We make hygiene equipment and sell it through dealers to clinics, schools and hotels.
Their customers want an autonomous disinfection fogging robot that treats rooms at night without an operator.

1. It finds its way indoors, turns on the spot and carries 16 L (16 kg) of hypochlorous acid or dilute peroxide.
2. It gives 1.5 L/h of fog with drops under 10 microns, on all sides, at least 1.15 m above the floor.
3. For lifts and vans it stays within a 650 mm circle, 1.5 m high and 60 kg empty.
4. It drives at 0.8 m/s and runs 4 hours on a charge, at 24 V and about 200 W.
5. Fully loaded, it climbs a 1:12 ramp, holds there without power, and crosses 10 mm sills.
6. If power fails at full speed, it stops within 0.4 m on a level floor. It must stop before stairs and must not strike people. The emergency stop follows ISO 13850.
7. With a flat main battery, one person can still push it. Staff will grab it by the top, so 100 N sideways there must break nothing.
8. Spills, leaks and condensate stay away from the electrics.
9. The user can see the liquid level, and can empty the robot without power or tools within 15 minutes.
10. It charges on our present dock: three sprung contacts centred 126, 152 and 178 mm above the floor, 29 V, 8 A.
11. A dealer's technician with hand tools can replace fuses, wheels, electronics and the fog source.
12. We plan 300 a year. Factory cost may reach €5,500 each, and all tooling together €80,000.
13. We have machining, sheet metal, plastics fabrication, welding and final assembly. Regular suppliers offer moulding, casting, forming, extrusion, printing, coating, springs, rubber goods and circuit boards.

---

I begin with what has to move. My estimate is 47 kg dry, so 63 kg with 16 L. I size for 68 kg, which leaves room for growth. On a 1:12 ramp that mass pulls back with 68 × 9.81 / 12 = 56 N. Rolling resistance at 2% adds 13 N, so the drive needs about 69 N at the floor.

**Making fog on 200 W**

An air-driven nozzle can make fine drops, but it needs a compressor, and I have 200 W for everything. A bought ultrasonic atomiser with four discs takes 100 W and gives 1.5 L/h. At 1.7 MHz the surface waves are about 8.6 microns long and the drops about a third of that, near 3 microns. The rest of the power runs the drives, computer, sensors and lights.

The atomiser lies in a pocket in the floor of a 200 mm chamber, with 32 mm of liquid over its discs. Their fountains have 102 mm of free height up to a splash baffle. A small radial fan pushes the fog up a central duct to the head. A peristaltic pump of 250 mL/min refills the chamber at ten times the rate of use, and float switches control it.

The tank could go low, which helps stability. But 16 L in a 500 mm round base is a layer 81 mm deep across the whole floor, where the battery (260 × 160 × 140 mm) and wheels have to stand. I put the tank above the chamber, with the duct rising through its middle. It can then drain by gravity, and the battery and drive electronics stay in a separate base. The price is a higher centre of mass.

The mast has to be stiff, and the fog is corrosive. One aluminium tube would meet the acid on its inside, and one PVC pipe would sway. I use both: a 75 × 3 mm aluminium mast around a 63 × 2 mm PVC liner. A 100 N push at 1,170 mm bends the mast over 377 mm above its socket, which gives 37,700 / 11,750 = 3.2 MPa. Four rectangular nozzles rise at 15 degrees from the head, so condensate runs back down the liner.

**Driven wheels that stay on the floor**

Two driven wheels on the middle line let the robot turn on the spot, with casters in front and behind. Driven wheels fixed rigidly among four casters would hang free over a dip, so mine are sprung, with 10 mm of travel each way. Each wheel has two springs of 1.6 N/mm, compressed from 102 to 63 mm, 62 N each. With the wheel unit's own weight, each tyre bears 165 N. More preload gives more grip but takes load off the casters, and an empty robot then nods sooner when it brakes.

Geared motors beside the wheels would take the battery's room, so I buy 170 mm hub motors. The ramp needs 69 × 0.085 / 2 = 2.9 N m per wheel, and each motor is rated at 5 N m, with 12 N m peak. At 90 rpm they give 0.8 m/s. If the driven wheels ever carry the whole robot, each takes 334 N. The wheel's middle plane lies between its two bearings, and the axle stands 30 mm out of its clamp: 10 N m, or about 32 MPa at the flatted, hollow section. The milled carriers slide on 16 mm hardened rods in 70 mm ball bushings.

Each motor has a 4 N m brake that closes without current. Together they give 8 / 0.085 = 94 N, against 56 N on the ramp. A key switch frees them from a small back-up battery so that the robot can be pushed.

**Seeing under the fog**

A lidar on top would sit in the plume. I put it in a 40 mm slot round the base, with its scan plane at 275 mm. Three posts carry everything above the slot, placed so that the lidar keeps about 220 degrees of view. Four sonars, an edge bumper and six floor sensors complete the set. The front floor beam covers the floor from about 0.4 to 1.0 m ahead of the casters.

**Shells and frame for 300 a year**

Injection tools for shells over half a metre across would use up the tooling money. The large shells are 3 mm ABS, vacuum formed, which asks for draft and round edges. Skirt and waist come off one tool. The body is too deep to draw in one piece, so it is a sleeve bent from sheet with a formed crown bonded on. Only the two head halves are injection moulded: they are small and need a spigot, ribs and four close sockets. The tank is rotationally moulded HDPE.

The frame is laser-cut plate on turned posts. The 4 mm steel floor plate has folded tabs for the skirt. The decks above are aluminium. The posts in the wet slot are 316 stainless.

**Keeping liquid where it belongs**

The recess round the filler is a closed well that spills over at the rear, outside the body. A sponge seal between body and shoulder keeps runs outside. Under the chamber, pump and valve lies a tray that drains through a pipe to the floor. The spray board and the atomiser's converter stand under pitched hoods, and their leads dip before they enter.

All cables run inside. One trunk passes the slot behind the lidar and ends in a blind-mate plug, which closes as the upper unit is set down. Motor leads have slack for the suspension. The plugs on each board are keyed so that no sensor lead fits a 24 V output.

**Building and reaching it**

The base is built from the floor plate up: drives, skirt, battery, electronics, lidar deck, drum. The load deck with its three pegs drops into the slot posts. Then come tray, chamber, waist, tank, top plate and mast. The body goes on last but for lid and head, and it centres the shoulder before that is screwed tight.

Wheels come off from below once their leads are unplugged at the driver, under the drum. Fuses pull out through a plugged port at the rear. Three lock screws free the upper unit, after which the drum, held by eight screws of its own, lifts off the drive electronics.

**Against the brief**

- Envelope: met, 558 mm across the bumper and 1,187 mm high. Empty mass: met on estimate, 47 kg.
- Finding its way: not shown. The sensors and computer are there, but the navigation software must be worked out and tried indoors.
- Tank: met, with 17.9 L to the roof and the full warning at about 16.7 L. A tank 15 mm lower would still hold 16.5 L, but its warning would sound at about 15.3 L, and whoever stopped there would miss the target by 0.7 L.
- Fog: outlet height met, with the lowest edge at 1,152 mm. Output, drop size and spread are to be tested.
- Speed: met, 0.8 m/s. Running time: met on paper. 24 × 48 = 1,152 Wh over 200 W gives 5.8 h, and at 80% health 922 Wh still give 4.6 h. A pack of 35 Ah would give 4.2 h when new and miss the target when aged. The case has no room to grow, so I buy denser cells.
- Ramp: met for drive and brakes if the tyres, which bear 330 N together, grip at 69 / 330 = 0.21. Sill: to be tested. At 0.3 m/s the robot carries 3 J, and lifting its front casters 10 mm takes about 1.7 J.
- Stopping: 94 N on 68 kg is 1.38 m/s². With 80 ms of delay that makes 0.30 m, met where friction reaches 0.29. Down a 1:12 ramp, where the robot gains speed before the brakes close, it would grow to about 0.7 m, so the computer holds 0.5 m/s there, which makes 0.33 m.
- Stairs: to be tested, with only about 0.05 m in hand on the level. A single rear beam, about 0.25 m wide, would be narrower than the robot, so three look back as three look ahead. The right rear one is still weak: it stands 11 degrees off the rear and begins about 0.02 m beside the middle line, while the caster runs at 0.10 m. A drop on that side alone can leave floor in the beam as the caster goes over. It must stand 20 degrees off, like the outer pair in front, and so begin at 0.13 m. Near mapped stairs the computer holds 0.4 m/s, which cuts the stop to 0.09 m.
- People: missed for anyone who steps inside the stopping distance. The bumper is 8 mm thick and absorbs a stop only at 0.05 m/s. It covers only the front half, and the lidar doesn't see behind, so it must go all round. It must also be deeper, within the 25 mm that the circle leaves outside the tilt stops below, and the speed near people and blind corners must suit it; both are to be worked out.
- ISO 13850: to be assessed. With a single contact in the button, one weld would defeat the stop. It has two, each on its own line: one in the feed of the relay and brake coils, one in their return. But the stop relay is single: if it welds, the driver stays live, and motors of 12 N m peak can overpower the brakes. A second relay must stand in series, and both must be monitored.
- Pushing with a flat battery: met, with about 13 N on the level, by the back-up supply: 0.8 Ah at 0.7 A, for about an hour.
- Push at the top: missed, because a steady 100 N there can tip the robot over. The mast itself is strong enough, at 3.2 MPa against a yield of about 170, but the flex of the 4 mm top plate is to be tested. So is a sideways push on a nozzle tip, which loads the head's two lock screws hard. With a mast 150 mm taller the robot would tip from about 60 N dry and 80 N with 16 L, so the outlets stand no higher than the 1.15 m asked. It still tips from about 68 N dry and 91 N with 16 L, or less as it leans on its springs, so staff must push at the body. Stops borne by the floor plate, 14 mm above the floor and 0.30 m out all round, must catch a tilting robot. They would reach out past the present bumper and strike first, so both have to be worked out together. Balance takes 100 × 1.17 / (47 × 9.81) = 0.25 m of that, and the lean, 14 mm over the 128 mm from casters to stops with the centre of mass about 0.3 m up, another 0.03 m. That leaves under 0.02 m on an estimated mass and centre, so both must be measured before the stops are fixed; how sudden a push they hold is to be tested.
- Spills, leaks and condensate: to be tested with water and in running fog.
- Level: met in part, as the window shows it only between about 2.5 and 15.4 L. The tank's rounded edges leave the gauge's side ports no room to move, so it must join the tank through floor and roof, and gauge and window must be lengthened to match. Draining: I expect 10 minutes by gravity; to be tested.
- Dock: met, with contacts at the three heights. They must come forward as far as the tilt stops, and whether the present dock then reaches them past a deeper bumper is to be tested.
- Service: met with hand tools, but changing the atomiser means taking off head, body, top plate and tank. Routine descaling is done in place.
- Cost: not costed. Each robot must be priced against €5,500, and all tools against €80,000, before release. Formed shells, the shared tool, laser-cut plates and bought hub motors serve it.

The model that follows doesn't have the tilt stops, the deeper bumper all round, the second stop relay, the dock contacts further forward, the right rear floor beam further out or the gauge through floor and roof, and cannot be released without them.

design.py (build123d, millimetres) builds the pieces and their assembly, and ends with product, the parts list, where each made piece names the folder of its shop programs. Its other words: bodies: what moves as one, the first standing still; joins: how the copies of a body hold; joints: a tree, each at 0 in the pose drawn; holds_by: the pair that keeps a setting, or hand, or load; loose: taken away before the rest moves; stops: copies that meet at the end of a range; rolls: how it runs on the floor; springs: their two ends; cables: drawn only; order: each copy with the way it comes from, and how far; show: about six seconds of the product at work; along: threaded on before the wire is fixed; carries: the load of its use; yearly: how many are made in a year; spec: the ratings, loads, sizes and flows of such a product; drives: what moves each axis; tools: tool points with their payload. Part 1 of 4:

FILE: design.py
"""Autonomous disinfection fogging robot: a round differential base, a box-shaped fog unit, a mast and four nozzles."""

import functools
import math

from build123d import *


# +x is forward. The shells and the head share the robot's datum: its axis, and the floor.
WALL = 3  # all shells
DRAFT = 1  # degrees on the upright walls of formed shells
LEAN = math.tan(math.radians(DRAFT))
PITCH = {3: 0.5, 4: 0.7, 5: 0.8, 6: 1, 8: 1.25, 12: 1.5}
CLEAR = {3: 3.4, 4: 4.5, 5: 5.5, 6: 6.6, 8: 9}
CLOSE = {6: 6.4, 8: 8.4}  # where the screw places its piece
LEAD_IN = 0.5
DRILL_POINT = 0.3  # of the diameter
BOND = 0.1  # glue line, a side
SQUEEZE = 1.6  # a rubber plug is so much larger than its hole

# Base shells
RIM_R = 271  # lower rim of skirt, drum, waist and shoulder
SKIRT_Z, WAIST_Z = 33, 295
BAND_H = 50  # skirt and waist come off one tool
SEAT_R, SEAT_H, SEAT_EDGE, BAND_OPEN_R = 262, 12, 3.5, 254  # step that carries a light ring
LIGHT_H = 14
DRUM_Z, DRUM_TOP, DRUM_EDGE = SKIRT_Z + BAND_H + LIGHT_H, 255, 7
SKIRT_SCREWS = [(side * angle, z) for angle, z in ((15, 64), (41, 64), (92, 52), (150, 64)) for side in (1, -1)]
DRUM_SCREW_ANGLES, DRUM_SCREW_Z = (59, 144, -144, -59), (132, 222)
SONAR_ANGLES, SONAR_Z = (0, 90, 180, -90), 213
BEZEL_D, BEZEL_PROUD, BEZEL_FLANGE_D, BEZEL_FLANGE_T, BEZEL_SUNK = 48, 4.8, 54, 3, 1.4
SONAR_D, SONAR_L, TRANSDUCER_D = 37, 26, 16
CONTACT_Z, CONTACT_H, CONTACT_ARC, CONTACT_T, CONTACT_R = (126, 152, 178), 19, 27, 1.5, 270
BUMPER_H, BUMPER_T, BUMPER_ARC = 17, 8, 180
BOSS_D, BOSS_L, BOSS_FLANGE_D, BOSS_FLANGE_T, BOSS_WELL_D, BOSS_HOLE_D, BOSS_FLOOR = 16, 4.4, 24, 6, 12, 5, 4
BOSS_SUNK = 1.5  # glue gap under a boss's flange; it takes up the scatter of the formed wall
REAR_FITTINGS, PANEL_HOLE_D = [(200, 185), (191, 185), (200, 222)], 22.5  # main switch, charge socket and brake release, on the side away from scoop and drains
FITTING_FLANGE_D, FITTING_FLANGE_T = 29, 3
FUSE_PORT_ANGLE, FUSE_PORT_Z, FUSE_PORT_D = 168, 149, 50  # behind it the fuses pull out
LEAD_HOLE_D, LIGHT_LEAD_ANGLES, BUMPER_LEAD = 4, {SKIRT_Z: -24, WAIST_Z: 140}, (-64, 42)

# Shoulder
SHOULDER_Z, SHOULDER_TOP = WAIST_Z + BAND_H + LIGHT_H, 470
SHOULDER_HALF, SHOULDER_CORNER = 187, 20
FLARE = (0, 0.25, 0.92, 1)  # share of the square in the section, from the rim up, as a cubic's control values
LEDGE_Z, LEDGE_HALF, LEDGE_R, LEDGE_BACK = 437, 146, 14, 170
SHOULDER_OPEN_HALF, SHOULDER_OPEN_R = 185, 18
SHOULDER_SCREW_ANGLES, SHOULDER_SCREW_Z = (55, 125, -125, -55), 416
BODY_SEAL_H, BODY_SEAL_SQUEEZE = 5, 1  # white sponge seal in the gap round the body

# Body
BODY_Z, SEAM_Z, BODY_TOP = 430, 579, 805
BODY_HALF, BODY_CORNER, BODY_EDGE = 183, 16, 28
CROWN_Z, BODY_JOINT_Y = BODY_TOP - BODY_EDGE, -90  # too deep to draw in one: a bent sleeve and a formed crown, solvent-bonded and polished flush
BODY_SHELL_H = CROWN_Z - BOND - BODY_Z
SEAM_W, SEAM_DEPTH = 1, 0.6  # a fine line across the front
LID_HALF, LID_CORNER, LID_T, FOOT_H = 144, 22, 4, 3
RECESS_HALF = LID_HALF + 1.5
RECESS_Z = BODY_TOP - LID_T - FOOT_H
FLAP_X, FLAP_GAP = -48, 0.5  # the rear of the black top lifts off the filler
SCOOP_X, SCOOP_Y, SCOOP_W, SCOOP_H, SCOOP_R, SCOOP_DRAFT = -130, 85, 52, 15, 10, 10  # room for fingers under the flap; spills run out by it
STOP_Z, STOP_TRAVEL, STOP_DEPTH = 730, 4, 28  # stop button at the rear
WINDOW_Z, WINDOW_W, WINDOW_H = 676.5, 22, 145
PANEL_Z, PANEL_W, PANEL_H, PANEL_R = 519, 142, 90, 4
PANE_LAP, PANE_FLANGE_T = 5, 2  # flange behind window and panel
KNOB_D, KNOB_H, KNOB_GAP, KNOB_EDGE = 46, 15, 1, 2
KNOB_WELL_D, KNOB_WELL_H, POT_SHAFT_D, POT_BUSH_D, KNOB_BORE_H, KNOB_SCREW_Z = 22, 5, 6, 10, 13, 9
POINTER_W, POINTER_DEPTH, POINTER_R = 2, 0.5, (10, 18)

# Mast and head
MAST_D, MAST_WALL, MAST_Z, MAST_TOP = 75, 3, 699, 1095
COLLAR_D, COLLAR_TOP_D, COLLAR_H, COLLAR_RIM = 125, 84, 30, 7
COLLAR_BORE, COLLAR_PCD, COLLAR_GROOVE_D, COLLAR_GROOVE_Z, COLLAR_TAP = 75.6, 100, 80.5, 17, 10
HUB_D, HUB_TOP, HUB_EDGE, HUB_WALL = 102, 1163, 6, 3
NOZZLE_ANGLES, NOZZLE_RISE, NOZZLE_AXIS_Z = (45, 135, 225, 315), 15, 1123
NOZZLE_W, NOZZLE_H, NOZZLE_WALL, NOZZLE_R = 48, 36, 2, 3
NOZZLE_SEAT, NOZZLE_SOCKET, NOZZLE_TIP, SOCKET_WALL = 58, 78, 180, 2  # along the nozzle from the mast's axis
LINER_D, LINER_WALL, TUBE_LEAD_IN = 63, 2, 1  # both tubes are chamfered to enter their O-rings
HUB_SPIGOT_D, HUB_SPIGOT_L, HUB_LAP, HUB_RIB_T, HUB_RIB_H = 68.2, 18, 2.5, 1.7, 6
HUB_LOCK_ANGLES, HUB_LOCK_Z, HUB_LOCK_D = (60, 180), 1087, 3.2
CORD, GROOVE_W, GROOVE_DEPTH = 3, 4, 2.4  # O-ring cord, its groove, and the room between groove floor and the sealed face

# Frame
PLATE_T, PLATE_CORNER, SHELF_T, BRACKET_T = 4, 10, 4, 4
FLOOR_Z, FLOOR_R, TAB_W, TAB_BELOW_SCREW = 72, 254, 22, 12
FLOOR_TOP = FLOOR_Z + PLATE_T
LIDAR_DECK_Z, LIDAR_DECK_X, LIDAR_DECK_Y, LIDAR_DECK_R = 240, 208, 224, 250
LIDAR_DECK_TOP = LIDAR_DECK_Z + PLATE_T
LOAD_DECK_Z, LOAD_DECK_R = WAIST_Z, 265
LOAD_DECK_TOP = LOAD_DECK_Z + PLATE_T
TANK_DECK_TOP, TANK_DECK_HALF = 578, 167
TANK_DECK_Z = TANK_DECK_TOP - PLATE_T
TOP_PLATE_Z, TOP_PLATE_HALF = RECESS_Z - WALL - PLATE_T, 166
TOP_PLATE_TOP = TOP_PLATE_Z + PLATE_T
BRACKET_W, BRACKET_BEYOND, BRACKET_FOOT, BRACKET_HOLES = 24, 14, 52, (22, 42)  # foot and its holes count in from the leg
BRACKET_TAB = 24  # from the shoulder screw down to the bend
VENT_L, VENT_W, VENT_Y, VENT_PITCH, VENTS = 110, 8, -238, 12, 3  # air inlet in the load deck, where nothing runs in


def four(x, y):
    return [(x, y), (-x, y), (-x, -y), (x, -y)]


def polar(r, angle):
    return r * math.cos(math.radians(angle)), r * math.sin(math.radians(angle))


def about(centre, points):
    return [(centre[0] + x, centre[1] + y) for x, y in points]


# Posts: size across the flats (the slot post is round), length, thread, thread depth
BASE_POST = (14, LIDAR_DECK_Z - FLOOR_TOP, 6, 14)
PEG_D, PEG_L, PEG_FLANGE_T, PEG_NECK_D, PEG_NECK_L, PEG_BORE, PEG_TAP = 14.5, 19, 6, 10, 7, 16, 14  # the fog unit stands in the slot posts on three pegs
DOWEL_D, DOWEL_L, DOWEL_SUNK, DOWEL_HOLE_L, DOWEL_X = 3, 8, 5, 6, -9.5  # it turns a slot post's lock screw outward
SLOT_POST = (26, LOAD_DECK_Z - PEG_FLANGE_T - LIDAR_DECK_TOP, 8, 16)
FRAME_POST = (16, TANK_DECK_Z - LOAD_DECK_TOP, 8, 18)
TANK_POST = (12, TOP_PLATE_Z - TANK_DECK_TOP, 6, 14)
BASE_POSTS, FRAME_POSTS, TANK_POSTS = four(165, 160), four(130, 130), four(158, 158)
SLOT_POSTS = [(70, 175), (-190, 0), (70, -175)]  # they leave the lidar 220 degrees of view
PILLAR_L, BOARD_PILLAR_L, BAFFLE_PILLAR_L = 55, 8, 10
WAIST_PILLARS, WAIST_EAR_R = [polar(246, angle) for angle in (30, 150, 210, 330)], 14
BODY_SCREWS, SCREW_SEAL_D, SCREW_SEAL_CORD = four(90, 134), 5, 1  # they stand in the spill well, each on an O-ring
LID_FEET, FLAP_FEET = [[(x, y) for x in pair for y in (-128, 128)] for pair in ((-34, 128), (-128, -62))]

# Running gear
WHEEL_D, WHEEL_W, WHEEL_Y, RIM_D = 170, 46, 190, 132
AXLE_Z, AXLE_D, AXLE_FLAT, AXLE_END_Y = WHEEL_D / 2, 16, 6, 116
TRAVEL, STOP_T, STOP_D, STOP_BORE = 10, 5, 24, 15.4
ROD_X, ROD_Y, ROD_D, ROD_L, ROD_TAP = 60, 140, 16, LIDAR_DECK_Z - FLOOR_TOP, 14
RODS = four(ROD_X, ROD_Y)
BUSH_D, BUSH_L, BUSH_PLAY, BUSH_LIP, BUSH_LIP_D = 28, 70, 0.04, 3, 18  # linear ball bushing LM16LUU, set with retaining compound on a lip
CARRIER_L, CARRIER_W, CARRIER_H, CARRIER_WEB, CARRIER_RELIEF, CARRIER_CORNER = 160, 40, BUSH_LIP + BUSH_L, 20, 80, 6
CARRIER_Z = AXLE_Z + AXLE_FLAT
WASHER_D, WASHER_BORE, WASHER_T = 30, 17, 3  # ISO 7089 M16, under each spring
CLIP_Z, CLIP_GROOVE_D, CLIP_D, CLIP_T, CLIP_PLAY = 234, 12, 23, 1.3, 0.05  # DIN 6799 12; it keeps the spring on its rod
SPRING_SEAT_D, SPRING_SEAT_T, SLEEVE_D, SLEEVE_BORE = 32, 4, 24, 16.2
SPRING_Z = CARRIER_Z + CARRIER_H + WASHER_T
SPRING_D, SPRING_WIRE, SPRING_COILS, SPRING_FREE = 30, 2.2, 7, 102
SPRING_L = CLIP_Z - SPRING_SEAT_T - SPRING_Z
SLEEVE_L = SPRING_L - TRAVEL - STOP_T
CAP_L, CAP_H, CAP_GAP, CAP_SCREWS = 52, 19, 1, four(17, 11)
CAP_Z = CARRIER_Z - CAP_GAP - CAP_H
WHEEL_WELL, AXLE_WELL = (184, 60), (62, 92)  # length and width; width and inner end
CASTERS, CASTER_HOLES, CASTER_PLATE, CASTER_PLATE_T = four(190, 98), four(19, 24), (50, 60), 2.5  # as far out as they can swivel inside the skirt
CASTER_WHEEL_D, CASTER_WHEEL_W, CASTER_BODY_W, CASTER_TRAIL = 60, 10, 14, 18
CLINCH_HOLE_D = 8.7  # self-clinching nut M6
MOTOR_LEAD_Y, MOTOR_LEAD_Z, CLAMP_X, CLAMP_FOOT = 85, 96, -160, 11

# Electrics in the base
BATTERY_L, BATTERY_W, BATTERY_H, BATTERY_FOOT_T, BATTERY_SCREWS = 260, 160, 140, 4, four(65, 91)
BAY_X = 187  # middle of the front and the rear bay
BAY_UNIT_L, BAY_UNIT_W, BAY_UNIT_SCREWS, COMPUTER_H, DRIVER_H = 96, 110, four(24, 61), 44, 32
SHELF_L, SHELF_W, SHELF_CORNER, SHELF_PILLARS = 98, 200, 15, four(39, 76)
SHELF_Z = FLOOR_TOP + PILLAR_L
SHELF_TOP = SHELF_Z + SHELF_T
EAR_T, SMALL_EARS = 2, [(-27, 0), (27, 0)]  # feet of the small bought units
BOARD_L, BOARD_W, BOARD_T, BOARD_CORNER, BOARD_HOLES = 80, 120, 1.6, 3, four(35, 55)
BASE_BOARD, CONVERTER_12 = (0, -35), (10, 52)  # on the front shelf
FUSE, BUS_BLOCK, RELAYS, DIODE = (17, -54), (10, 54), [(10, -20), (10, 16)], (-36, 0)  # on the rear shelf
RESERVE, RESERVE_SIZE, DIODE_SIZE, LARGE_EARS = (-122, -148), (55, 32), (22, 14), [(-44, 0), (44, 0)]  # the back-up battery frees the brakes for pushing
COMPUTER_SOCKETS, DRIVER_SOCKETS, BAY_SOCKET_DEPTH = ((-20, 0, 20), 16), ((0, 14, 28), 11), 6  # in the side faces: places, width
GROMMET_D = 14
FUSE_SIZE, RELAY_SIZE, BUS_SIZE, CONVERTER_12_SIZE, IMU_SIZE = (34, 24), (28, 30), (30, 22), (32, 20), (26, 10)  # width, height
TERMINAL_H, BATTERY_TERMINAL_Z, BATTERY_TERMINALS, FITTING_DEPTH = 4, 200, (40, 0, -40), 38
LIDAR_X, LIDAR_D, LIDAR_BASE_H, LIDAR_H, LIDAR_SCREWS = 150, 76, 18, 41, four(20, 20)
TRUNK, TRUNK_HOLE_D, TRUNK_EARS = (-165, -45), 30, [(-22, 0), (22, 0)]  # plug and socket meet as the pegs go home
TRUNK_SOCKET_D, TRUNK_NOSE_D, TRUNK_MOUTH_Z, TRUNK_LAP, TRUNK_BELOW, TRUNK_ABOVE = 26, 20, 278, 12, 2, 20
BUMPER_WAY, LEAD_GROMMET_D = polar(240, BUMPER_LEAD[0]), 8

# Cliff sensors, under the load deck and above the lidar's plane; three beams ahead and three behind cover the robot's width
CLIFF_ANGLES, CLIFF_R, CLIFF_DIP = {"front": 0, "left": 20, "rear": 172, "right": -20, "rear left": 157, "rear right": 191}, 244, 30  # they see the floor 400 to 1000 ahead of the casters
CLIFF_SIZE, CLIFF_EARS, CLIFF_EAR_T, CLIFF_NECK, CLIFF_NECK_H = (24, 28, 13), [(0, -20), (0, 20)], 2.6, (-4, 10), 8

# Fog unit
TRAY_HALF, TRAY_FRONT, TRAY_H, TRAY_T, TRAY_CORNER, TRAY_EDGE, TRAY_DRAFT = 119, 195, 13, 2, 14, 4, 5
DRAIN, DRAIN_D, DRAIN_WALL, DRAIN_Z = (-100, 103), 20, 1.5, 275
DOWN_PIPE_D, DOWN_PIPE_Z, DOWN_PIPE_TOP = 25, 55, 290
CHAMBER_FLOOR_Z, CHAMBER_FLOOR_T, CHAMBER_FLOOR_D, CHAMBER_REBATE = LOAD_DECK_TOP + TRAY_T, 30, 208, 2
CHAMBER_EARS, CHAMBER_EAR_R = [polar(112, angle) for angle in (45, 135, 225, 315)], 11
CHAMBER_D, CHAMBER_WALL, CHAMBER_TOP, CHAMBER_SEAT_D, CHAMBER_PILOT_D = 200, 5, 494, 192, 191.7
CHAMBER_Z = CHAMBER_FLOOR_Z + CHAMBER_FLOOR_T - CHAMBER_REBATE
CHAMBER_H = CHAMBER_TOP - CHAMBER_Z
ATOMISER_D, ATOMISER_H, ATOMISER_POCKET = 99, 27, 25
GUTTER_W, GUTTER_DEPTH, GUTTER_END, OUTLET_FLAT, OUTLET_TAP = 16, 14, -90, 103, 12  # the atomiser fills its pocket, and the gutter drains the rest through the floor's edge
ATOMISER_Z = CHAMBER_FLOOR_Z + CHAMBER_FLOOR_T - ATOMISER_POCKET
LIQUID_Z = ATOMISER_Z + ATOMISER_H + 30  # the discs' fountains need over 100 of free height above it
FLOAT_UP, DRY_DROP = 12, 10  # a float's middle over the tip of its stem; the dry cut-out under the working level
COVER_SPIGOT, COVER_FLANGE, COVER_PLAY, COVER_GROOVE_Z, COVER_SEAL_D = 16, 4, 0.2, 4.5, 187
COVER_Z, COVER_TOP = CHAMBER_TOP - COVER_SPIGOT, CHAMBER_TOP + COVER_FLANGE
COVER_SCREW_ANGLES, COVER_SCREW_Z, COVER_TAP = (30, 150, 270), CHAMBER_TOP - 4.5, 10
LINER_SEAT, LINER_END, LINER_GROOVE = 14, 11, 5  # down from the cover's top; the liner floats clear of its seat
LINER_Z = COVER_TOP - LINER_END
BLOWER, BLOWER_R, BLOWER_T, BLOWER_AXIS_H = (-62, -23), 38, 30, 42
BLOWER_MOUTH, BLOWER_MOUTH_Y, BLOWER_SCREWS = (26, 26), 23, [(-21, 34), (21, 34)]
INLET, ATOMISER_GLAND, PROBES, PROBE_HOLE_D = (58, 34), (0, -70), [(-20, 68), (25, 66)], 20
BAFFLE_D, BAFFLE_T, BAFFLE_PILLARS = 100, 3, [polar(42, angle) for angle in (0, 120, 240)]
OUTLET_Z, VALVE_D, VALVE_THREAD, VALVE_TRAVEL = 320, 21, 16, 4  # G1/2 drain couplings in the rear of the waist, one for the chamber and one for the tank
TANK_DRAIN_ANGLE, TANK_DRAIN_R, TANK_HOSE_BEND = 143, 132, 40  # 16 L run out in about 10 minutes, without power
TANK_DRAIN = polar(TANK_DRAIN_R, TANK_DRAIN_ANGLE)
HOSE_D, HOSE_BORE, BARB_D, BARB_BORE, BARB_L, BARB_HEX_H = 12, 8, 8.4, 5, 16, 5
PUMP, PUMP_BARB_Y, PUMP_BARB_X, PUMP_H, PUMP_SCREWS = (146, 46), 12, -25, 48, four(24, 27)
FEED, PUMP_OUT = [(PUMP[0] + PUMP_BARB_X, PUMP[1] + way * PUMP_BARB_Y) for way in (1, -1)]
SHUT_OFF_D, SHUT_OFF_L, PORT_THREAD, PORT_L = 28, 42, 12, 8  # valve under the tank, shut without current
PORT_HEX, PORT_CORD, PORT_GROOVE_D, PORT_GROOVE = 22, 2, 17.4, 1.5  # each fitting's hexagon holds an O-ring, and squeezes it a quarter on the port's face
SPRAY_BOARD, CONVERTER_34, CONVERTER_34_SIZE = (-20, 172), (-20, -172), (70, 32)
HOODS, HOOD_L, HOOD_W, HOOD_EAVE, HOOD_SLOPE, HOOD_T, HOOD_FOOT = [SPRAY_BOARD, CONVERTER_34], 132, 96, 64, 8, 1.5, 17  # they shed drips from the body's walls
HOOD_HOLES = four(HOOD_L / 2 + 10, 30)
SPEAKER, SPEAKER_D, SPEAKER_H, SOUND_HOLE_D, SOUND_HOLE_R = (-190, 75), 42, 20, 8, 13
TANK_HALF, TANK_CORNER, TANK_EDGE, TANK_WALL, CHIMNEY_D, MAT_T = 172, 76, 12, 4, 92, 6  # 4.8 clear of the posts
TANK_Z, TANK_TOP = TANK_DECK_TOP + MAT_T, 780  # 17.9 L to the roof
CHANNEL_X, CHANNEL_FLOOR, CHANNEL_MOUTH, CHANNEL_R = 148, 56, 84, (8, 16)  # for the gauge in front, and for the stop switch behind
GAUGE_PORTS, GAUGE_HOLE_D, GAUGE_STUB_D, GAUGE_BORE = (606, 758), 12, 8, 5
GAUGE_X, GAUGE_T, GAUGE_W, GAUGE_END, GAUGE_TUBE_D, GAUGE_TUBE_SUNK = 150, 17, 48, 8, 12, 3
GAUGE_TUBE_Z, GAUGE_TUBE_L = GAUGE_PORTS[0] + GAUGE_END - GAUGE_TUBE_SUNK, GAUGE_PORTS[1] - GAUGE_PORTS[0] - 2 * (GAUGE_END - GAUGE_TUBE_SUNK)
PAD_D, PAD_T = 30, 16  # foam, squeezed to 11
TANK_PADS, MAT_D, MAT_HOLE_D, HATCH_D = [polar(115, 90 * k) for k in range(4)], 310, 216, 212  # the chamber's cover lifts out through the hatch
FILLER, FILLER_D, TANK_PROBE, BRIM_Z = (-96, -70), 74, (-40, 100), 763
NECK_D, NECK_H, NECK_BORE, NECK_LEDGE = 80, RECESS_Z + 1 - TANK_TOP, 68, 3
SEAL_RIM, SEAL_FLANGE, SEAL_T, SEAL_GRIP = 4, 3, 1.5, 1.2  # grommets round mast and filler neck
SPIGOT_D, SPIGOT_BODY_D, SPIGOT_H, FEED_HOLE_D = 16, 30, 14, 32
TANK_PORTS, SPIGOT_PILOT_D, SPIGOT_SLOT_L = [FEED, TANK_DRAIN], 30.6, 34  # the two spigots place the tank in its deck; a slot lets it grow
STRAINER_D, STRAINER_T, STRAINER_H, STRAINER_FLANGE_D, STRAINER_R = 56, 0.8, 25, 67, 2
STRAINER_HOLE_D, STRAINER_PITCH, STRAINER_RINGS = 2.5, 3.9, 6  # 620 mm2: 16 L/min with the basket full
STRAINER_VENT_D, STRAINER_VENT_Z, STRAINER_VENTS = 4, 19, 6
SOCKET_D, SOCKET_BORE, SOCKET_WAY, SOCKET_FLOOR, SOCKET_FLANGE_D, SOCKET_FLANGE_T, SOCKET_PCD = 86, 75.6, 68, 4, 112, 4, 99
SOCKET_PILOT, SOCKET_LOCK_Z, SOCKET_LOCK_ANGLES = 2, (715, 775), (0, 120)
SOCKET_TOP = TOP_PLATE_Z + SOCKET_PILOT
SOCKET_SCREWS = [polar(SOCKET_PCD / 2, angle) for angle in (45, 135, 225, 315)]
COLLAR_SCREWS = [polar(COLLAR_PCD / 2, angle) for angle in (0, 90, 180, 270)]
PROBE_LEAD, PROBE_STEM_D, PROBE_HEAD_D, PROBE_HEAD_H = (-159, 26), 8, 26, 3

# Plugs on the two boards: along both long edges, and across both ends
PLUG_X, PLUG_PITCH, END_PLUG_Y, END_PLUG_PITCH = 33, 14, 52, 10
BASE_PLUGS = (("power", "stop coil", "charge coil", "brakes", "trunk", "rear sonar", "imu"), ("right sonar", "dock", "light", "front sonar", "computer", "left sonar", "bumper"),
              ("driver", None, "release"), ())
SPRAY_PLUGS = (("power", "trunk", "stop", "blower", "low", "high", "tank"), ("fog", None, "light", "valve", "knob", "pump", "speaker"),
               ("rear left cliff", "rear right cliff"), (None, "rear cliff", "right cliff", "front cliff", "left cliff"))


def plug_places(rows):
    sides = {name: (x, (k - 3) * PLUG_PITCH) for x, row in zip((-PLUG_X, PLUG_X), rows) for k, name in enumerate(row) if name}
    return sides | {name: ((k - 2) * END_PLUG_PITCH, y) for y, row in zip((-END_PLUG_Y, END_PLUG_Y), rows[2:]) for k, name in enumerate(row) if name}


def outline(points, plane=Plane.XZ):
    """A sketch through points; a third number rounds that corner."""
    with BuildSketch(plane) as sketch:
        Polygon(*[p[:2] for p in points], align=None)
        for p in points:
            if len(p) > 2 and p[2] > 0:
                fillet(sketch.vertices().sort_by_distance(p[:2])[0], p[2])
    return sketch.sketch


def strip(middle, thickness):
    """The side view of bent sheet along its middle line; the inner radius is one thickness."""
    with BuildSketch(Plane.XZ) as sketch:
        with BuildLine():
            FilletPolyline(*middle, radius=1.5 * thickness)
        trace(line_width=thickness)
    return sketch.sketch


def rounded_square(half, corner, z):
    with BuildSketch(Plane.XY.offset(z)) as sketch:
        RectangleRounded(2 * half, 2 * half, corner)
    return sketch.sketch


def disc(d, z0, z1, mode=Mode.ADD):
    with Locations((0, 0, (z0 + z1) / 2)):
        Cylinder(d / 2, abs(z1 - z0), mode=mode)


def block(x, y, z, mode=Mode.ADD):
    """A box between two values on each axis; a single value is a width about the middle."""
    spans = [v if isinstance(v, tuple) else (-v / 2, v / 2) for v in (x, y, z)]
    with Locations(tuple((a + b) / 2 for a, b in spans)):
        Box(*(abs(b - a) for a, b in spans), mode=mode)


def hexagon(flats, z0, z1, mode=Mode.ADD):
    with BuildSketch(Plane.XY.offset(z0)) as sketch:
        RegularPolygon(flats / 2, 6, major_radius=False)
    extrude(sketch.sketch, z1 - z0, mode=mode)


def holes(points, d):
    with Locations(*points):
        Hole(d / 2)


def blind_tap(size, depth):
    """A blind thread, down from the present location, with three pitches of core hole under it."""
    disc(size, -depth, 0.5, Mode.SUBTRACT)
    disc(size - PITCH[size], -depth - 3 * PITCH[size], 0, Mode.SUBTRACT)


def circles(part, d, z=None):
    return [e for e in part.edges().filter_by(GeomType.CIRCLE) if abs(2 * e.radius - d) < 1e-3 and (z is None or abs(e.arc_center.Z - z) < 1e-3)]


def level(part, z):
    return part.edges().filter_by(lambda e: all(abs((e @ t).Z - z) < 1e-3 for t in (0, 0.5, 1)))


def radial(angle, r, z, rise=0):
    """A plane at r from the robot's axis whose z points outward, raised by rise; its y is up."""
    out, up = math.cos(math.radians(rise)), math.sin(math.radians(rise))
    return Plane((*polar(r, angle), z), x_dir=(*polar(1, angle + 90), 0), z_dir=(*polar(out, angle), up))


def wall_r(rim_z, z):
    return RIM_R - (z - rim_z) * LEAN


def on_wall(rim_z, angle, z):
    """The outer face of the skirt, drum or waist."""
    return radial(angle, wall_r(rim_z, z), z, DRAFT)


def on_body(angle, z):
    """The outer face of the body."""
    return radial(angle, BODY_HALF, z)


def shoulder_point(angle, z):
    """The shoulder's skin: at each height a blend of the round rim and the rounded square at the top."""
    t = (z - SHOULDER_Z) / (SHOULDER_TOP - SHOULDER_Z)
    share = sum(math.comb(3, k) * t**k * (1 - t) ** (3 - k) * value for k, value in enumerate(FLARE))
    a, centre = math.radians(abs((angle + 45) % 90 - 45)), SHOULDER_HALF - SHOULDER_CORNER
    along = centre * (math.cos(a) + math.sin(a))
    square = SHOULDER_HALF / math.cos(a) if SHOULDER_HALF * math.tan(a) <= centre else along + math.sqrt(along**2 - 2 * centre**2 + SHOULDER_CORNER**2)
    return Vector(*polar(RIM_R + (square - RIM_R) * share, angle), z)


def on_shoulder(angle, z):
    step = 0.01
    round_it = shoulder_point(angle + step, z) - shoulder_point(angle - step, z)
    return Plane(shoulder_point(angle, z), x_dir=round_it, z_dir=round_it.cross(shoulder_point(angle, z + step) - shoulder_point(angle, z - step)))


def on_nozzle(angle, along):
    return radial(angle, 0, NOZZLE_AXIS_Z, NOZZLE_RISE).offset(along)


BOSS_DEPTH = WALL + BOSS_SUNK  # from a shell's outer face to its boss's flange
BRACKET_DEPTH = BOSS_DEPTH + BOSS_FLANGE_T + BRACKET_T / 2
SKIRT_HOLES = [on_wall(SKIRT_Z, angle, z) for angle, z in SKIRT_SCREWS]
DRUM_BOSSES = [on_wall(DRUM_Z, angle, z) for angle in DRUM_SCREW_ANGLES for z in DRUM_SCREW_Z]
SHOULDER_BOSSES = [on_shoulder(angle, SHOULDER_SCREW_Z) for angle in SHOULDER_SCREW_ANGLES]
SONARS = [on_wall(DRUM_Z, angle, SONAR_Z) for angle in SONAR_ANGLES]
CONTACTS = [on_wall(DRUM_Z, 0, z) for z in CONTACT_Z]
FITTINGS = [on_wall(DRUM_Z, angle, z) for angle, z in REAR_FITTINGS]
MAIN_SWITCH, CHARGE_SOCKET, RELEASE_SWITCH = FITTINGS
FUSE_PORT = on_wall(DRUM_Z, FUSE_PORT_ANGLE, FUSE_PORT_Z)
CLIFFS = [Rot(0, 0, angle) * Pos(CLIFF_R, 0, LOAD_DECK_Z) for angle in CLIFF_ANGLES.values()]
VALVES = [on_wall(WAIST_Z, angle, OUTLET_Z) for angle in (180, TANK_DRAIN_ANGLE)]
VALVE, TANK_VALVE = VALVES
CHAMBER_OUTLET = radial(180, OUTLET_FLAT, VALVE.offset(-VALVE_THREAD - BARB_L / 2).origin.Z)
COVER_SCREWS = [radial(angle, CHAMBER_D / 2, COVER_SCREW_Z) for angle in COVER_SCREW_ANGLES]
SOCKET_LOCKS = [radial(angle, SOCKET_D / 2, z) for angle in SOCKET_LOCK_ANGLES for z in SOCKET_LOCK_Z]
HUB_LOCKS = [radial(angle, MAST_D / 2, HUB_LOCK_Z) for angle in HUB_LOCK_ANGLES]
PEG_LOCK = radial(0, SLOT_POST[0] / 2, SLOT_POST[1] - PEG_L / 2)
SLOT_POSTS_AT = [Pos(x, y, LIDAR_DECK_TOP) * Rot(0, 0, math.degrees(math.atan2(y, x))) for x, y in SLOT_POSTS]
GAUGE_HOLES = [radial(0, CHANNEL_X - abs(z - (TANK_Z + TANK_TOP) / 2) * LEAN, z) for z in GAUGE_PORTS]
PANEL, WINDOW, STOP = on_body(0, PANEL_Z), on_body(0, WINDOW_Z), on_body(180, STOP_Z)


def light_lead(rim_z):
    return radial(LIGHT_LEAD_ANGLES[rim_z], SEAT_R, rim_z + BAND_H + 5.5)


def tab_line(screw_z):
    """Middle line of a floor plate's tab, seen from the side: its edges bear on the skirt."""
    inside = WALL + PLATE_T / 2 + TAB_W**2 / (8 * RIM_R)
    top, end = FLOOR_Z + PLATE_T / 2, screw_z - TAB_BELOW_SCREW
    return [(FLOOR_R - PLATE_T, PLATE_T / 2), (wall_r(SKIRT_Z, top) - inside, PLATE_T / 2), (wall_r(SKIRT_Z, end) - inside, end - FLOOR_Z)]


# Brackets: the origin is under the foot, in line with the leg
DRUM_BRACKET_R = wall_r(DRUM_Z, LIDAR_DECK_TOP + BRACKET_T / 2) - BRACKET_DEPTH
DRUM_BRACKET_DROP = LIDAR_DECK_TOP - DRUM_SCREW_Z[0] + BRACKET_BEYOND
DRUM_BRACKET_LINE = [(-BRACKET_FOOT, BRACKET_T / 2), (0, BRACKET_T / 2), ((DRUM_BRACKET_DROP + BRACKET_T / 2) * LEAN, -DRUM_BRACKET_DROP)]
DRUM_BRACKETS = [Rot(0, 0, angle) * Pos(DRUM_BRACKET_R, 0, LIDAR_DECK_TOP) for angle in DRUM_SCREW_ANGLES]
SHOULDER_TABS = [boss.offset(-BRACKET_DEPTH) for boss in SHOULDER_BOSSES]
SHOULDER_KNEES = [tab.origin - tab.y_dir * BRACKET_TAB for tab in SHOULDER_TABS]
SHOULDER_BRACKETS = [Pos(knee.X, knee.Y, LOAD_DECK_TOP) * Rot(0, 0, math.degrees(math.atan2(tab.z_dir.Y, tab.z_dir.X))) for tab, knee in zip(SHOULDER_TABS, SHOULDER_KNEES)]
SHOULDER_SLOPE, SHOULDER_LEG = math.degrees(math.asin(SHOULDER_TABS[0].z_dir.Z)), SHOULDER_KNEES[0].Z - LOAD_DECK_TOP
SHOULDER_BRACKET_LINE = [(-BRACKET_FOOT, BRACKET_T / 2), (0, BRACKET_T / 2), (0, SHOULDER_LEG), *about((0, SHOULDER_LEG), [polar(BRACKET_TAB + BRACKET_BEYOND, 90 + SHOULDER_SLOPE)])]
BRACKET_FOOT_HOLES = [(-x, 0) for x in BRACKET_HOLES]
DRUM_BRACKET_TAPS = [DRUM_BRACKETS[0].inverse() * boss.offset(-BRACKET_DEPTH).location for boss in DRUM_BOSSES[:2]]
SHOULDER_BRACKET_TAPS = [SHOULDER_BRACKETS[0].inverse() * SHOULDER_TABS[0].location]


def in_plan(places, points):
    return [tuple((place * Pos(*point)).position)[:2] for place in places for point in points]


def foot_holes(brackets):
    return in_plan(brackets, BRACKET_FOOT_HOLES)


def quarter_turn(points):
    return [(-y, x) for x, y in points]


# Threads in the plates: size and places
BAYS = [(BAY_X, 0), (-BAY_X, 0)]
CASTER_SCREWS = [p for caster in CASTERS for p in about(caster, CASTER_HOLES)]
BAY_SCREWS = [p for bay in BAYS for p in about(bay, BAY_UNIT_SCREWS)]
BAY_PILLARS = [p for bay in BAYS for p in about(bay, SHELF_PILLARS)]
REAR_SHELF_SCREWS = [p for unit in (FUSE, BUS_BLOCK, *RELAYS) for p in about(unit, SMALL_EARS)] + about(DIODE, quarter_turn(SMALL_EARS))
RESERVE_SCREWS, HOOD_SCREWS = about(RESERVE, quarter_turn(LARGE_EARS)), [p for hood in HOODS for p in about(hood, HOOD_HOLES)]
DECK_UNIT_SCREWS = about(CONVERTER_34, LARGE_EARS) + about(TRUNK, TRUNK_EARS) + about(SPEAKER, SMALL_EARS)
PUMP_HOLES, CLIFF_SCREWS, DOWELS = about(PUMP, PUMP_SCREWS), in_plan(CLIFFS, CLIFF_EARS), in_plan(SLOT_POSTS_AT, [(DOWEL_X, 0)])
BASE_BOARD_HOLES, SPRAY_BOARD_HOLES = about(BASE_BOARD, BOARD_HOLES), about(SPRAY_BOARD, quarter_turn(BOARD_HOLES))
CLAMP_SCREWS = [(CLAMP_X, side * (MOTOR_LEAD_Y - CLAMP_FOOT)) for side in (1, -1)]
FLOOR_TAPS = {4: BATTERY_SCREWS + BAY_SCREWS + BAY_PILLARS + CLAMP_SCREWS + RESERVE_SCREWS}
FRONT_SHELF_TAPS = {4: about(CONVERTER_12, SMALL_EARS), 3: BASE_BOARD_HOLES}
REAR_SHELF_TAPS = {4: REAR_SHELF_SCREWS}
LIDAR_DECK_TAPS = {4: foot_holes(DRUM_BRACKETS) + SMALL_EARS + about(TRUNK, TRUNK_EARS)}
LOAD_DECK_TAPS = {4: foot_holes(SHOULDER_BRACKETS) + WAIST_PILLARS + CHAMBER_EARS + DECK_UNIT_SCREWS + PUMP_HOLES + CLIFF_SCREWS + HOOD_SCREWS, 3: SPRAY_BOARD_HOLES}
TOP_PLATE_TAPS = {4: BODY_SCREWS + SOCKET_SCREWS}


def threads(taps):
    for size, points in taps.items():
        holes(points, size)


# ---------------------------------------------------------------- shells


def band_form(rim_z, inset=0, below=0):
    """The body that skirt and waist are formed to: a band, and a step for the light ring."""
    step, top = rim_z + BAND_H - inset, rim_z + BAND_H + SEAT_H - inset
    with BuildPart() as form:
        revolve(outline([(0, rim_z - below), (wall_r(rim_z, rim_z - below) - inset, rim_z - below), (wall_r(rim_z, step) - inset, step, SEAT_EDGE - inset),
                         (SEAT_R - inset, step, SEAT_EDGE + inset), (SEAT_R - SEAT_H * LEAN - inset, top, 5 - inset), (0, top)]), Axis.Z)
    return form.part


def make_skirt():
    with BuildPart() as skirt:
        add(band_form(SKIRT_Z))
        add(band_form(SKIRT_Z, WALL, 1), mode=Mode.SUBTRACT)
        disc(2 * BAND_OPEN_R, SKIRT_Z, DRUM_Z, Mode.SUBTRACT)
        with Locations(*SKIRT_HOLES):
            Hole(CLEAR[4] / 2, 2 * WALL)
        with Locations(light_lead(SKIRT_Z), on_wall(SKIRT_Z, *BUMPER_LEAD)):
            Hole(LEAD_HOLE_D / 2, 3 * WALL)
    return skirt.part


def waist_opening():
    """The waist's opening leaves four ears for its pillars."""
    with BuildSketch() as opening:
        Circle(BAND_OPEN_R)
        with Locations(*WAIST_PILLARS):
            Circle(WAIST_EAR_R, mode=Mode.SUBTRACT)
        fillet([v for v in opening.vertices() if abs(v.Y) > 1 and abs(math.hypot(v.X, v.Y) - BAND_OPEN_R) < 0.01], 6)
    return opening.sketch


def make_waist():
    with BuildPart() as waist:
        add(band_form(WAIST_Z))
        add(band_form(WAIST_Z, WALL, 1), mode=Mode.SUBTRACT)
        extrude(waist_opening(), SHOULDER_Z, mode=Mode.SUBTRACT)
        holes(WAIST_PILLARS, CLEAR[4])
        with Locations(light_lead(WAIST_Z)):
            Hole(LEAD_HOLE_D / 2, 3 * WALL)
        with Locations(*VALVES):
            Hole((VALVE_D + 0.5) / 2, 2 * WALL)
    return waist.part


def drum_form(inset=0, below=0):
    top = DRUM_TOP - inset
    with BuildPart() as form:
        revolve(outline([(0, DRUM_Z - below), (wall_r(DRUM_Z, DRUM_Z - below) - inset, DRUM_Z - below), (wall_r(DRUM_Z, top) - inset, top, DRUM_EDGE - inset), (0, top)]), Axis.Z)
    return form.part


# Openings in the drum: places and diameter
DRUM_TOP_HOLES = [([(LIDAR_X, 0)], LIDAR_D + 4), (SLOT_POSTS, SLOT_POST[0] + 2), ([TRUNK], TRUNK_HOLE_D), ([DRAIN], DOWN_PIPE_D + 4)]
DRUM_SIDE_HOLES = [(SONARS, BEZEL_D), (DRUM_BOSSES, BOSS_D), (CONTACTS, CLEAR[3]), (FITTINGS, PANEL_HOLE_D), ([FUSE_PORT], FUSE_PORT_D)]


def make_drum():
    with BuildPart() as drum:
        add(drum_form())
        add(drum_form(WALL, 1), mode=Mode.SUBTRACT)
        for points, d in DRUM_TOP_HOLES:
            holes([(*p, DRUM_TOP) for p in points], d)
        for planes, d in DRUM_SIDE_HOLES:
            with Locations(*planes):
                Hole(d / 2, 3 * WALL)
    return drum.part


def ledge_notch(inset=0):
    half, rise = LEDGE_HALF + inset, SHOULDER_TOP - LEDGE_Z + 15
    splay = rise * math.tan(math.radians(10))
    return outline([(-half - splay, rise), (-half, 0, LEDGE_R + inset), (half, 0, LEDGE_R + inset), (half + splay, rise)], radial(0, LEDGE_BACK - inset, LEDGE_Z - inset, 5))


@functools.cache
def shoulder_form(inset=0):
    """The flare from round to square, carried past both rims, with the ledge under the control panel."""
    side = math.degrees(math.atan(1 - SHOULDER_CORNER / SHOULDER_HALF))
    sections = []
    for k in range(7):
        z = SHOULDER_Z - 6 + k * (SHOULDER_TOP - SHOULDER_Z + 12) / 6
        edges = []
        for quarter in (0, 90, 180, 270):
            for start, end, steps in ((quarter - side, quarter + side, 10), (quarter + side, quarter + 90 - side, 4)):
                spots = [on_shoulder(start + (end - start) * i / steps, z) for i in range(steps + 1)]
                points = [s.origin - Vector(s.z_dir.X, s.z_dir.Y) * inset / (1 - s.z_dir.Z**2) for s in spots]
                edges.append(Edge.make_spline(points, [spots[0].x_dir, spots[-1].x_dir]))
        sections.append(Face(Wire(edges)))
    with BuildPart() as form:
        loft(sections)
        extrude(ledge_notch(inset), RIM_R, dir=(1, 0, 0), mode=Mode.SUBTRACT)
    return form.part


def make_shoulder():
    with BuildPart() as shoulder:
        add(shoulder_form())
        block(3 * RIM_R, 3 * RIM_R, (SHOULDER_Z, SHOULDER_TOP), Mode.INTERSECT)
        add(shoulder_form(WALL), mode=Mode.SUBTRACT)
        extrude(rounded_square(SHOULDER_OPEN_HALF, SHOULDER_OPEN_R, LEDGE_Z - 2 * WALL), BAND_H, mode=Mode.SUBTRACT)
        with Locations(*SHOULDER_BOSSES):
            Hole(BOSS_D / 2, 2 * WALL)
    return shoulder.part


def shoulder_edge(drop):
    """A slab round the body whose top follows the shoulder's edge, so much lower."""
    with BuildPart() as slab:
        extrude(rounded_square(SHOULDER_OPEN_HALF, SHOULDER_OPEN_R, SHOULDER_TOP - drop), -BAND_H)
        extrude(ledge_notch(drop), RIM_R, dir=(1, 0, 0), mode=Mode.SUBTRACT)
    return slab.part


def make_body_seal():
    """It sticks to the shoulder's edge and presses on the body, so what runs down the body stays outside."""
    with BuildPart() as seal:
        add(shoulder_edge(0))
        add(shoulder_edge(BODY_SEAL_H), mode=Mode.SUBTRACT)
        extrude(rounded_square(BODY_HALF - BODY_SEAL_SQUEEZE, BODY_CORNER - BODY_SEAL_SQUEEZE, BODY_Z), BAND_H, mode=Mode.SUBTRACT)
    return seal.part


def panel_outline(grow=0):
    with BuildSketch() as sketch:
        RectangleRounded(PANEL_W + 2 * grow, PANEL_H + 2 * grow, PANEL_R + grow)
    return sketch.sketch


def window_outline(grow=0):
    with BuildSketch() as sketch:
        SlotOverall(WINDOW_H + 2 * grow, WINDOW_W + 2 * grow, rotation=90)
    return sketch.sketch


def scoop_form(inset=0):
    grow = inset * math.tan(math.radians(45 - SCOOP_DRAFT / 2))
    with BuildPart() as scoop:
        with BuildSketch(Plane.XY.offset(BODY_TOP - LID_T - SCOOP_H - inset)):
            with Locations((SCOOP_X - SCOOP_W, SCOOP_Y)):
                RectangleRounded(2 * (SCOOP_W + grow), SCOOP_W + 2 * grow, SCOOP_R + grow)
        extrude(amount=2 * SCOOP_H, taper=-SCOOP_DRAFT)
        fillet(scoop.edges().group_by(Axis.Z)[0], WALL + inset)
    return scoop.part


def crown_form(inset=0, below=1):
    """Its edge rolls over into the recess for the lid."""
    edge, steps = BODY_EDGE - inset, 8
    sections = []
    for k in range(steps + 1):
        out, up = polar(1, 90 * k / steps)
        sections.append(rounded_square(BODY_HALF - BODY_EDGE + edge * out, BODY_CORNER - inset * out, CROWN_Z + edge * up))
    with BuildPart() as form:
        loft(sections)
        extrude(sections[0], below, dir=(0, 0, -1), taper=-2 * DRAFT)
        extrude(rounded_square(RECESS_HALF + inset, LID_CORNER + 1.5 + inset, RECESS_Z - inset), 2 * BODY_EDGE, mode=Mode.SUBTRACT)
        fillet(level(form, RECESS_Z - inset), 2 + inset)
        fillet(form.faces().sort_by(Axis.Z)[-1].inner_wires()[0].edges(), 4.5 - inset)
        add(scoop_form(inset), mode=Mode.SUBTRACT)
    return form.part


CROWN_HOLES = [((0, 0), MAST_D + 2 * SEAL_RIM), (FILLER, NECK_D + 2 * SEAL_RIM)]


def make_body_crown():
    """The floor of its recess is closed but for two grommets: it is the filler's spill well."""
    with BuildPart() as crown:
        add(crown_form())
        add(crown_form(WALL), mode=Mode.SUBTRACT)
        split(bisect_by=Plane.XY.offset(CROWN_Z))
        for point, d in CROWN_HOLES:
            holes([(*point, RECESS_Z)], d)
        holes([(*p, RECESS_Z) for p in BODY_SCREWS], CLEAR[4])
    return crown.part


def make_body_shell():
    with BuildPart() as shell:
        for inset, mode in ((0, Mode.ADD), (WALL, Mode.SUBTRACT)):
            extrude(rounded_square(BODY_HALF - inset, BODY_CORNER - inset, BODY_Z), BODY_SHELL_H, mode=mode)
        with BuildSketch(WINDOW):
            add(window_outline())
        with BuildSketch(PANEL):
            add(panel_outline())
        extrude(amount=-WALL, mode=Mode.SUBTRACT)
        with Locations(STOP):
            Hole(PANEL_HOLE_D / 2, WALL)
        with Locations(on_body(0, SEAM_Z)):
            block(2 * BODY_HALF, SEAM_W, (-SEAM_DEPTH, 0), Mode.SUBTRACT)
    return shell.part


# ---------------------------------------------------------------- fittings of the shells


def make_screw_boss():
    """A cup that sinks the screw's head. It is bonded into its shell from behind, on a fixture that stands in for the brackets."""
    with BuildPart() as boss:
        disc(BOSS_FLANGE_D, -BOSS_FLANGE_T, 0)
        disc(BOSS_D - 2 * BOND, 0, BOSS_L)
        chamfer(circles(boss, BOSS_D - 2 * BOND, BOSS_L), 0.3)
        with Locations((0, 0, BOSS_L)):
            CounterBoreHole(BOSS_HOLE_D / 2, BOSS_WELL_D / 2, BOSS_L + BOSS_FLANGE_T - BOSS_FLOOR)
    return boss.part

def make_sonar_bezel():
    with BuildPart() as bezel:
        disc(BEZEL_FLANGE_D, -BEZEL_FLANGE_T, 0)
        disc(BEZEL_D - 2 * BOND, 0, BEZEL_PROUD)
        Hole(SONAR_D / 2 + BOND)
        chamfer(circles(bezel, BEZEL_D - 2 * BOND, BEZEL_PROUD) + circles(bezel, SONAR_D + 2 * BOND, BEZEL_PROUD), LEAD_IN)
    return bezel.part


def make_dock_contact():
    """A rolled strip; the origin is the middle of its hollow face."""
    with BuildPart() as contact:
        with BuildSketch(Plane.XZ):
            with BuildLine():
                CenterArc((0, -CONTACT_R), CONTACT_R + CONTACT_T / 2, 90 - CONTACT_ARC / 2, CONTACT_ARC)
            trace(line_width=CONTACT_T)
        extrude(amount=CONTACT_H / 2, both=True)
        Hole(1.5)  # for a clinch stud M3
    return contact.part


def make_pane(shape):
    """A pane that fills its opening flush, bonded by a flange behind the wall."""
    with BuildPart() as pane:
        extrude(shape(-2 * BOND), -WALL)
        with BuildSketch(Plane.XY.offset(-WALL)):
            add(shape(PANE_LAP))
        extrude(amount=-PANE_FLANGE_T)
    return pane.part


def make_level_window():
    return make_pane(window_outline)


def make_control_panel():
    with BuildPart() as panel:
        add(make_pane(panel_outline))
        Hole((POT_BUSH_D + 0.2) / 2)
    return panel.part


def make_knob():
    with BuildPart() as knob:
        disc(KNOB_D, 0, KNOB_H)
        chamfer(circles(knob, KNOB_D, KNOB_H), KNOB_EDGE)
        disc(KNOB_WELL_D, 0, KNOB_WELL_H, Mode.SUBTRACT)
        disc(POT_SHAFT_D + 0.1, 0, KNOB_BORE_H, Mode.SUBTRACT)
        with Locations(radial(-90, KNOB_D / 2, KNOB_SCREW_Z)):
            disc(4, -KNOB_D / 2, 1, Mode.SUBTRACT)
        with BuildSketch(Plane.XY.offset(KNOB_H)):
            with Locations((0, sum(POINTER_R) / 2)):
                SlotCenterToCenter(POINTER_R[1] - POINTER_R[0], POINTER_W, rotation=90)
        extrude(amount=-POINTER_DEPTH, mode=Mode.SUBTRACT)
    return knob.part


def lid_front(grow=0):
    """What stays with the collar when the flap comes off."""
    with BuildSketch() as front:
        with Locations((FLAP_X - grow, 0)):
            Rectangle(2 * LID_HALF, 3 * LID_HALF, align=(Align.MIN, Align.CENTER))
        Circle(COLLAR_D / 2 + grow)
    return front.sketch


def make_lid():
    with BuildPart() as lid:
        extrude(rounded_square(LID_HALF, LID_CORNER, 0), LID_T)
        extrude(lid_front(), LID_T, mode=Mode.INTERSECT)
        Hole(MAST_D / 2 + 1)
        holes(COLLAR_SCREWS, CLEAR[4])
    return lid.part


def make_filler_flap():
    """It lies loose in the recess."""
    with BuildPart() as flap:
        extrude(rounded_square(LID_HALF, LID_CORNER, 0), LID_T)
        extrude(lid_front(FLAP_GAP), LID_T, mode=Mode.SUBTRACT)
    return flap.part


def make_collar():
    """For service it slides up the mast with the lid; a soft, greased O-ring holds it where it is left."""
    with BuildPart() as collar:
        revolve(outline([(COLLAR_BORE / 2, 0), (COLLAR_D / 2, 0), (COLLAR_D / 2, COLLAR_RIM), (COLLAR_TOP_D / 2, COLLAR_H), (COLLAR_BORE / 2, COLLAR_H)]), Axis.Z)
        chamfer(circles(collar, COLLAR_BORE), LEAD_IN)
        disc(COLLAR_GROOVE_D, COLLAR_GROOVE_Z - GROOVE_W / 2, COLLAR_GROOVE_Z + GROOVE_W / 2, Mode.SUBTRACT)
        with Locations(Rot(180, 0, 0)), Locations(*COLLAR_SCREWS):
            blind_tap(4, COLLAR_TAP)
    return collar.part


def make_tube(d, wall, length):
    with BuildPart() as tube:
        with BuildSketch():
            Circle(d / 2)
            Circle(d / 2 - wall, mode=Mode.SUBTRACT)
        extrude(amount=length)
    return tube.part


def make_mast():
    with BuildPart() as mast:
        add(make_tube(MAST_D, MAST_WALL, MAST_TOP - MAST_Z))
        chamfer(circles(mast, MAST_D, MAST_TOP - MAST_Z), TUBE_LEAD_IN)
        with Locations((0, 0, -MAST_Z)), Locations(*HUB_LOCKS):
            Hole(1.5, 2 * MAST_WALL)
    return mast.part


def make_liner():
    with BuildPart() as liner:
        add(make_tube(LINER_D, LINER_WALL, MAST_TOP - LINER_Z))
        chamfer(circles(liner, LINER_D, 0), TUBE_LEAD_IN)
    return liner.part


def seam_z(reach):
    # The head's halves meet in the middle planes of the four nozzles
    return NOZZLE_AXIS_Z + reach * math.tan(math.radians(NOZZLE_RISE))


def hub_r(z):
    return HUB_D / 2 - abs(z - seam_z(HUB_D / 2)) * LEAN


def above_seam(play=0):
    """All that lies over the seam; the cap's lip reaches down into the bowl."""
    with BuildPart() as room:
        for drop, d in ((HUB_LAP + play, HUB_D - HUB_WALL + 2 * play), (0, 3 * HUB_D)):
            with BuildPart() as funnel:
                for reach in (HUB_D / 4, 2 * HUB_D):
                    with BuildSketch(Plane.XY.offset(seam_z(reach) - drop)):
                        Rectangle(2 * reach, 2 * reach, rotation=NOZZLE_ANGLES[0])
                loft()
                disc(d, MAST_TOP, seam_z(3 * HUB_D), Mode.INTERSECT)
    return room.part


def socket_halves(way, grow, start, end, mode=Mode.ADD):
    """The upper (1) or lower (-1) halves of the four sockets, with draft toward the seam."""
    w, h, past = NOZZLE_W / 2 + grow, NOZZLE_H / 2 + grow, 3 * HUB_LAP
    corners = [(w, way * h, NOZZLE_R + grow), (-w, way * h, NOZZLE_R + grow), (-w - (h + past) * LEAN, -way * past), (w + (h + past) * LEAN, -way * past)]
    for angle in NOZZLE_ANGLES:
        plane = on_nozzle(angle, start)
        extrude(outline(corners, plane), end - start, dir=plane.z_dir, mode=mode)


def bowl_form(socket_end=NOZZLE_SOCKET):
    edge, top, seam = MAST_TOP + HUB_EDGE, seam_z(HUB_D / 2) + HUB_LAP, hub_r(seam_z(HUB_D / 2))
    tip, taper = MAST_TOP - HUB_SPIGOT_L, 0.75 * HUB_SPIGOT_L * LEAN
    with BuildPart() as form:
        revolve(outline([(0, MAST_TOP), (LINER_D / 2 + BOND, MAST_TOP), (LINER_D / 2 + BOND + taper, tip), (HUB_SPIGOT_D / 2 - taper, tip), (HUB_SPIGOT_D / 2, MAST_TOP),
                         (hub_r(edge) - HUB_EDGE, MAST_TOP, 2), (hub_r(edge), edge, 2), (seam + HUB_LAP * LEAN, top), (0, top)]), Axis.Z)
        chamfer(level(form, tip), LEAD_IN)
        socket_halves(-1, SOCKET_WALL + BOND, NOZZLE_SOCKET / 2, socket_end)
    return form.part


def bowl_moulding():
    """The floors of all four ways fall back into the liner, which is bonded into the spigot."""
    bore, slant, top = LINER_D / 2 - LINER_WALL, HUB_WALL * math.tan(math.radians(22.5)), seam_z(HUB_D / 2) + 2 * HUB_LAP
    edge = MAST_TOP + HUB_EDGE + slant
    with BuildPart() as bowl:
        add(bowl_form())
        revolve(outline([(0, MAST_TOP - 1), (bore, MAST_TOP - 1), (bore, MAST_TOP + HUB_WALL - 1), (hub_r(edge) - HUB_EDGE - slant, MAST_TOP + HUB_WALL, 1),
                         (hub_r(edge) - HUB_WALL, edge, 1), (HUB_D / 2 - HUB_WALL + 2 * HUB_LAP * LEAN, top), (0, top)]), Axis.Z, mode=Mode.SUBTRACT)
        socket_halves(-1, BOND, NOZZLE_SEAT, NOZZLE_TIP, Mode.SUBTRACT)
        socket_halves(-1, -NOZZLE_WALL / 2, NOZZLE_SOCKET / 3, NOZZLE_SEAT, Mode.SUBTRACT)
        add(above_seam(BOND / 2), mode=Mode.SUBTRACT)
    return bowl.part


def make_head_bowl():
    with BuildPart() as bowl:
        add(bowl_moulding())
        with Locations(*HUB_LOCKS):
            Hole(HUB_LOCK_D / 2, 3 * MAST_WALL)
    return bowl.part


def cap_form(inset=0):
    low, top = seam_z(HUB_D / 4) - inset, HUB_TOP - inset
    with BuildPart() as form:
        revolve(outline([(0, low), (hub_r(top) + (top - low) * LEAN - inset, low), (hub_r(top) - inset, top, 3.5 - inset), (0, top)]), Axis.Z)
        if not inset:
            socket_halves(1, SOCKET_WALL + BOND, NOZZLE_SOCKET / 2, NOZZLE_SOCKET)
    return form.part


def make_head_cap():
    """Two crossed ribs under the roof gather the drops over the liner."""
    with BuildPart() as cap:
        add(cap_form())
        add(cap_form(HUB_WALL), mode=Mode.SUBTRACT)
        socket_halves(1, BOND, NOZZLE_SOCKET / 3, NOZZLE_TIP, Mode.SUBTRACT)
        add(above_seam(-BOND / 2), mode=Mode.INTERSECT)
        with BuildSketch(Plane.XY.offset(HUB_TOP - HUB_WALL)):
            with PolarLocations(0, 2, angular_range=180):
                Rectangle(MAST_D, HUB_RIB_T)
        extrude(amount=-HUB_RIB_H, taper=DRAFT)
    return cap.part


def make_nozzle():
    with BuildPart() as nozzle:
        with BuildSketch():
            RectangleRounded(NOZZLE_W, NOZZLE_H, NOZZLE_R)
            offset(amount=-NOZZLE_WALL, mode=Mode.SUBTRACT)
        extrude(amount=NOZZLE_TIP - NOZZLE_SEAT)
    return nozzle.part


# ---------------------------------------------------------------- frame


def floor_plan():
    with BuildSketch() as plan:
        Circle(FLOOR_R)
        with BuildSketch(mode=Mode.SUBTRACT) as wells:
            for side in (1, -1):
                with Locations((0, side * WHEEL_Y)):
                    Rectangle(*WHEEL_WELL)
                with Locations((0, side * (WHEEL_Y + AXLE_WELL[1]) / 2)):
                    Rectangle(AXLE_WELL[0], WHEEL_Y - AXLE_WELL[1])
            fillet(wells.vertices(), PLATE_T)
        for points, d in ((BASE_POSTS + RODS, CLEAR[6]), ([DRAIN], DOWN_PIPE_D + 4 * BOND), ([BUMPER_WAY], LEAD_GROMMET_D)):
            with Locations(*points):
                Circle(d / 2, mode=Mode.SUBTRACT)
    return plan.sketch


def make_floor_plate():
    """Its tabs are folded down for the skirt's screws."""
    with BuildPart() as plate:
        extrude(floor_plan(), PLATE_T)
        for angle, z in SKIRT_SCREWS:
            extrude(Rot(0, 0, angle) * strip(tab_line(z), PLATE_T), TAB_W / 2, both=True)
        holes(CASTER_SCREWS, CLINCH_HOLE_D)
        threads(FLOOR_TAPS)
        with Locations((0, 0, -FLOOR_Z)), Locations(*SKIRT_HOLES):
            Hole(2, 2 * (WALL + PLATE_T))
    return plate.part
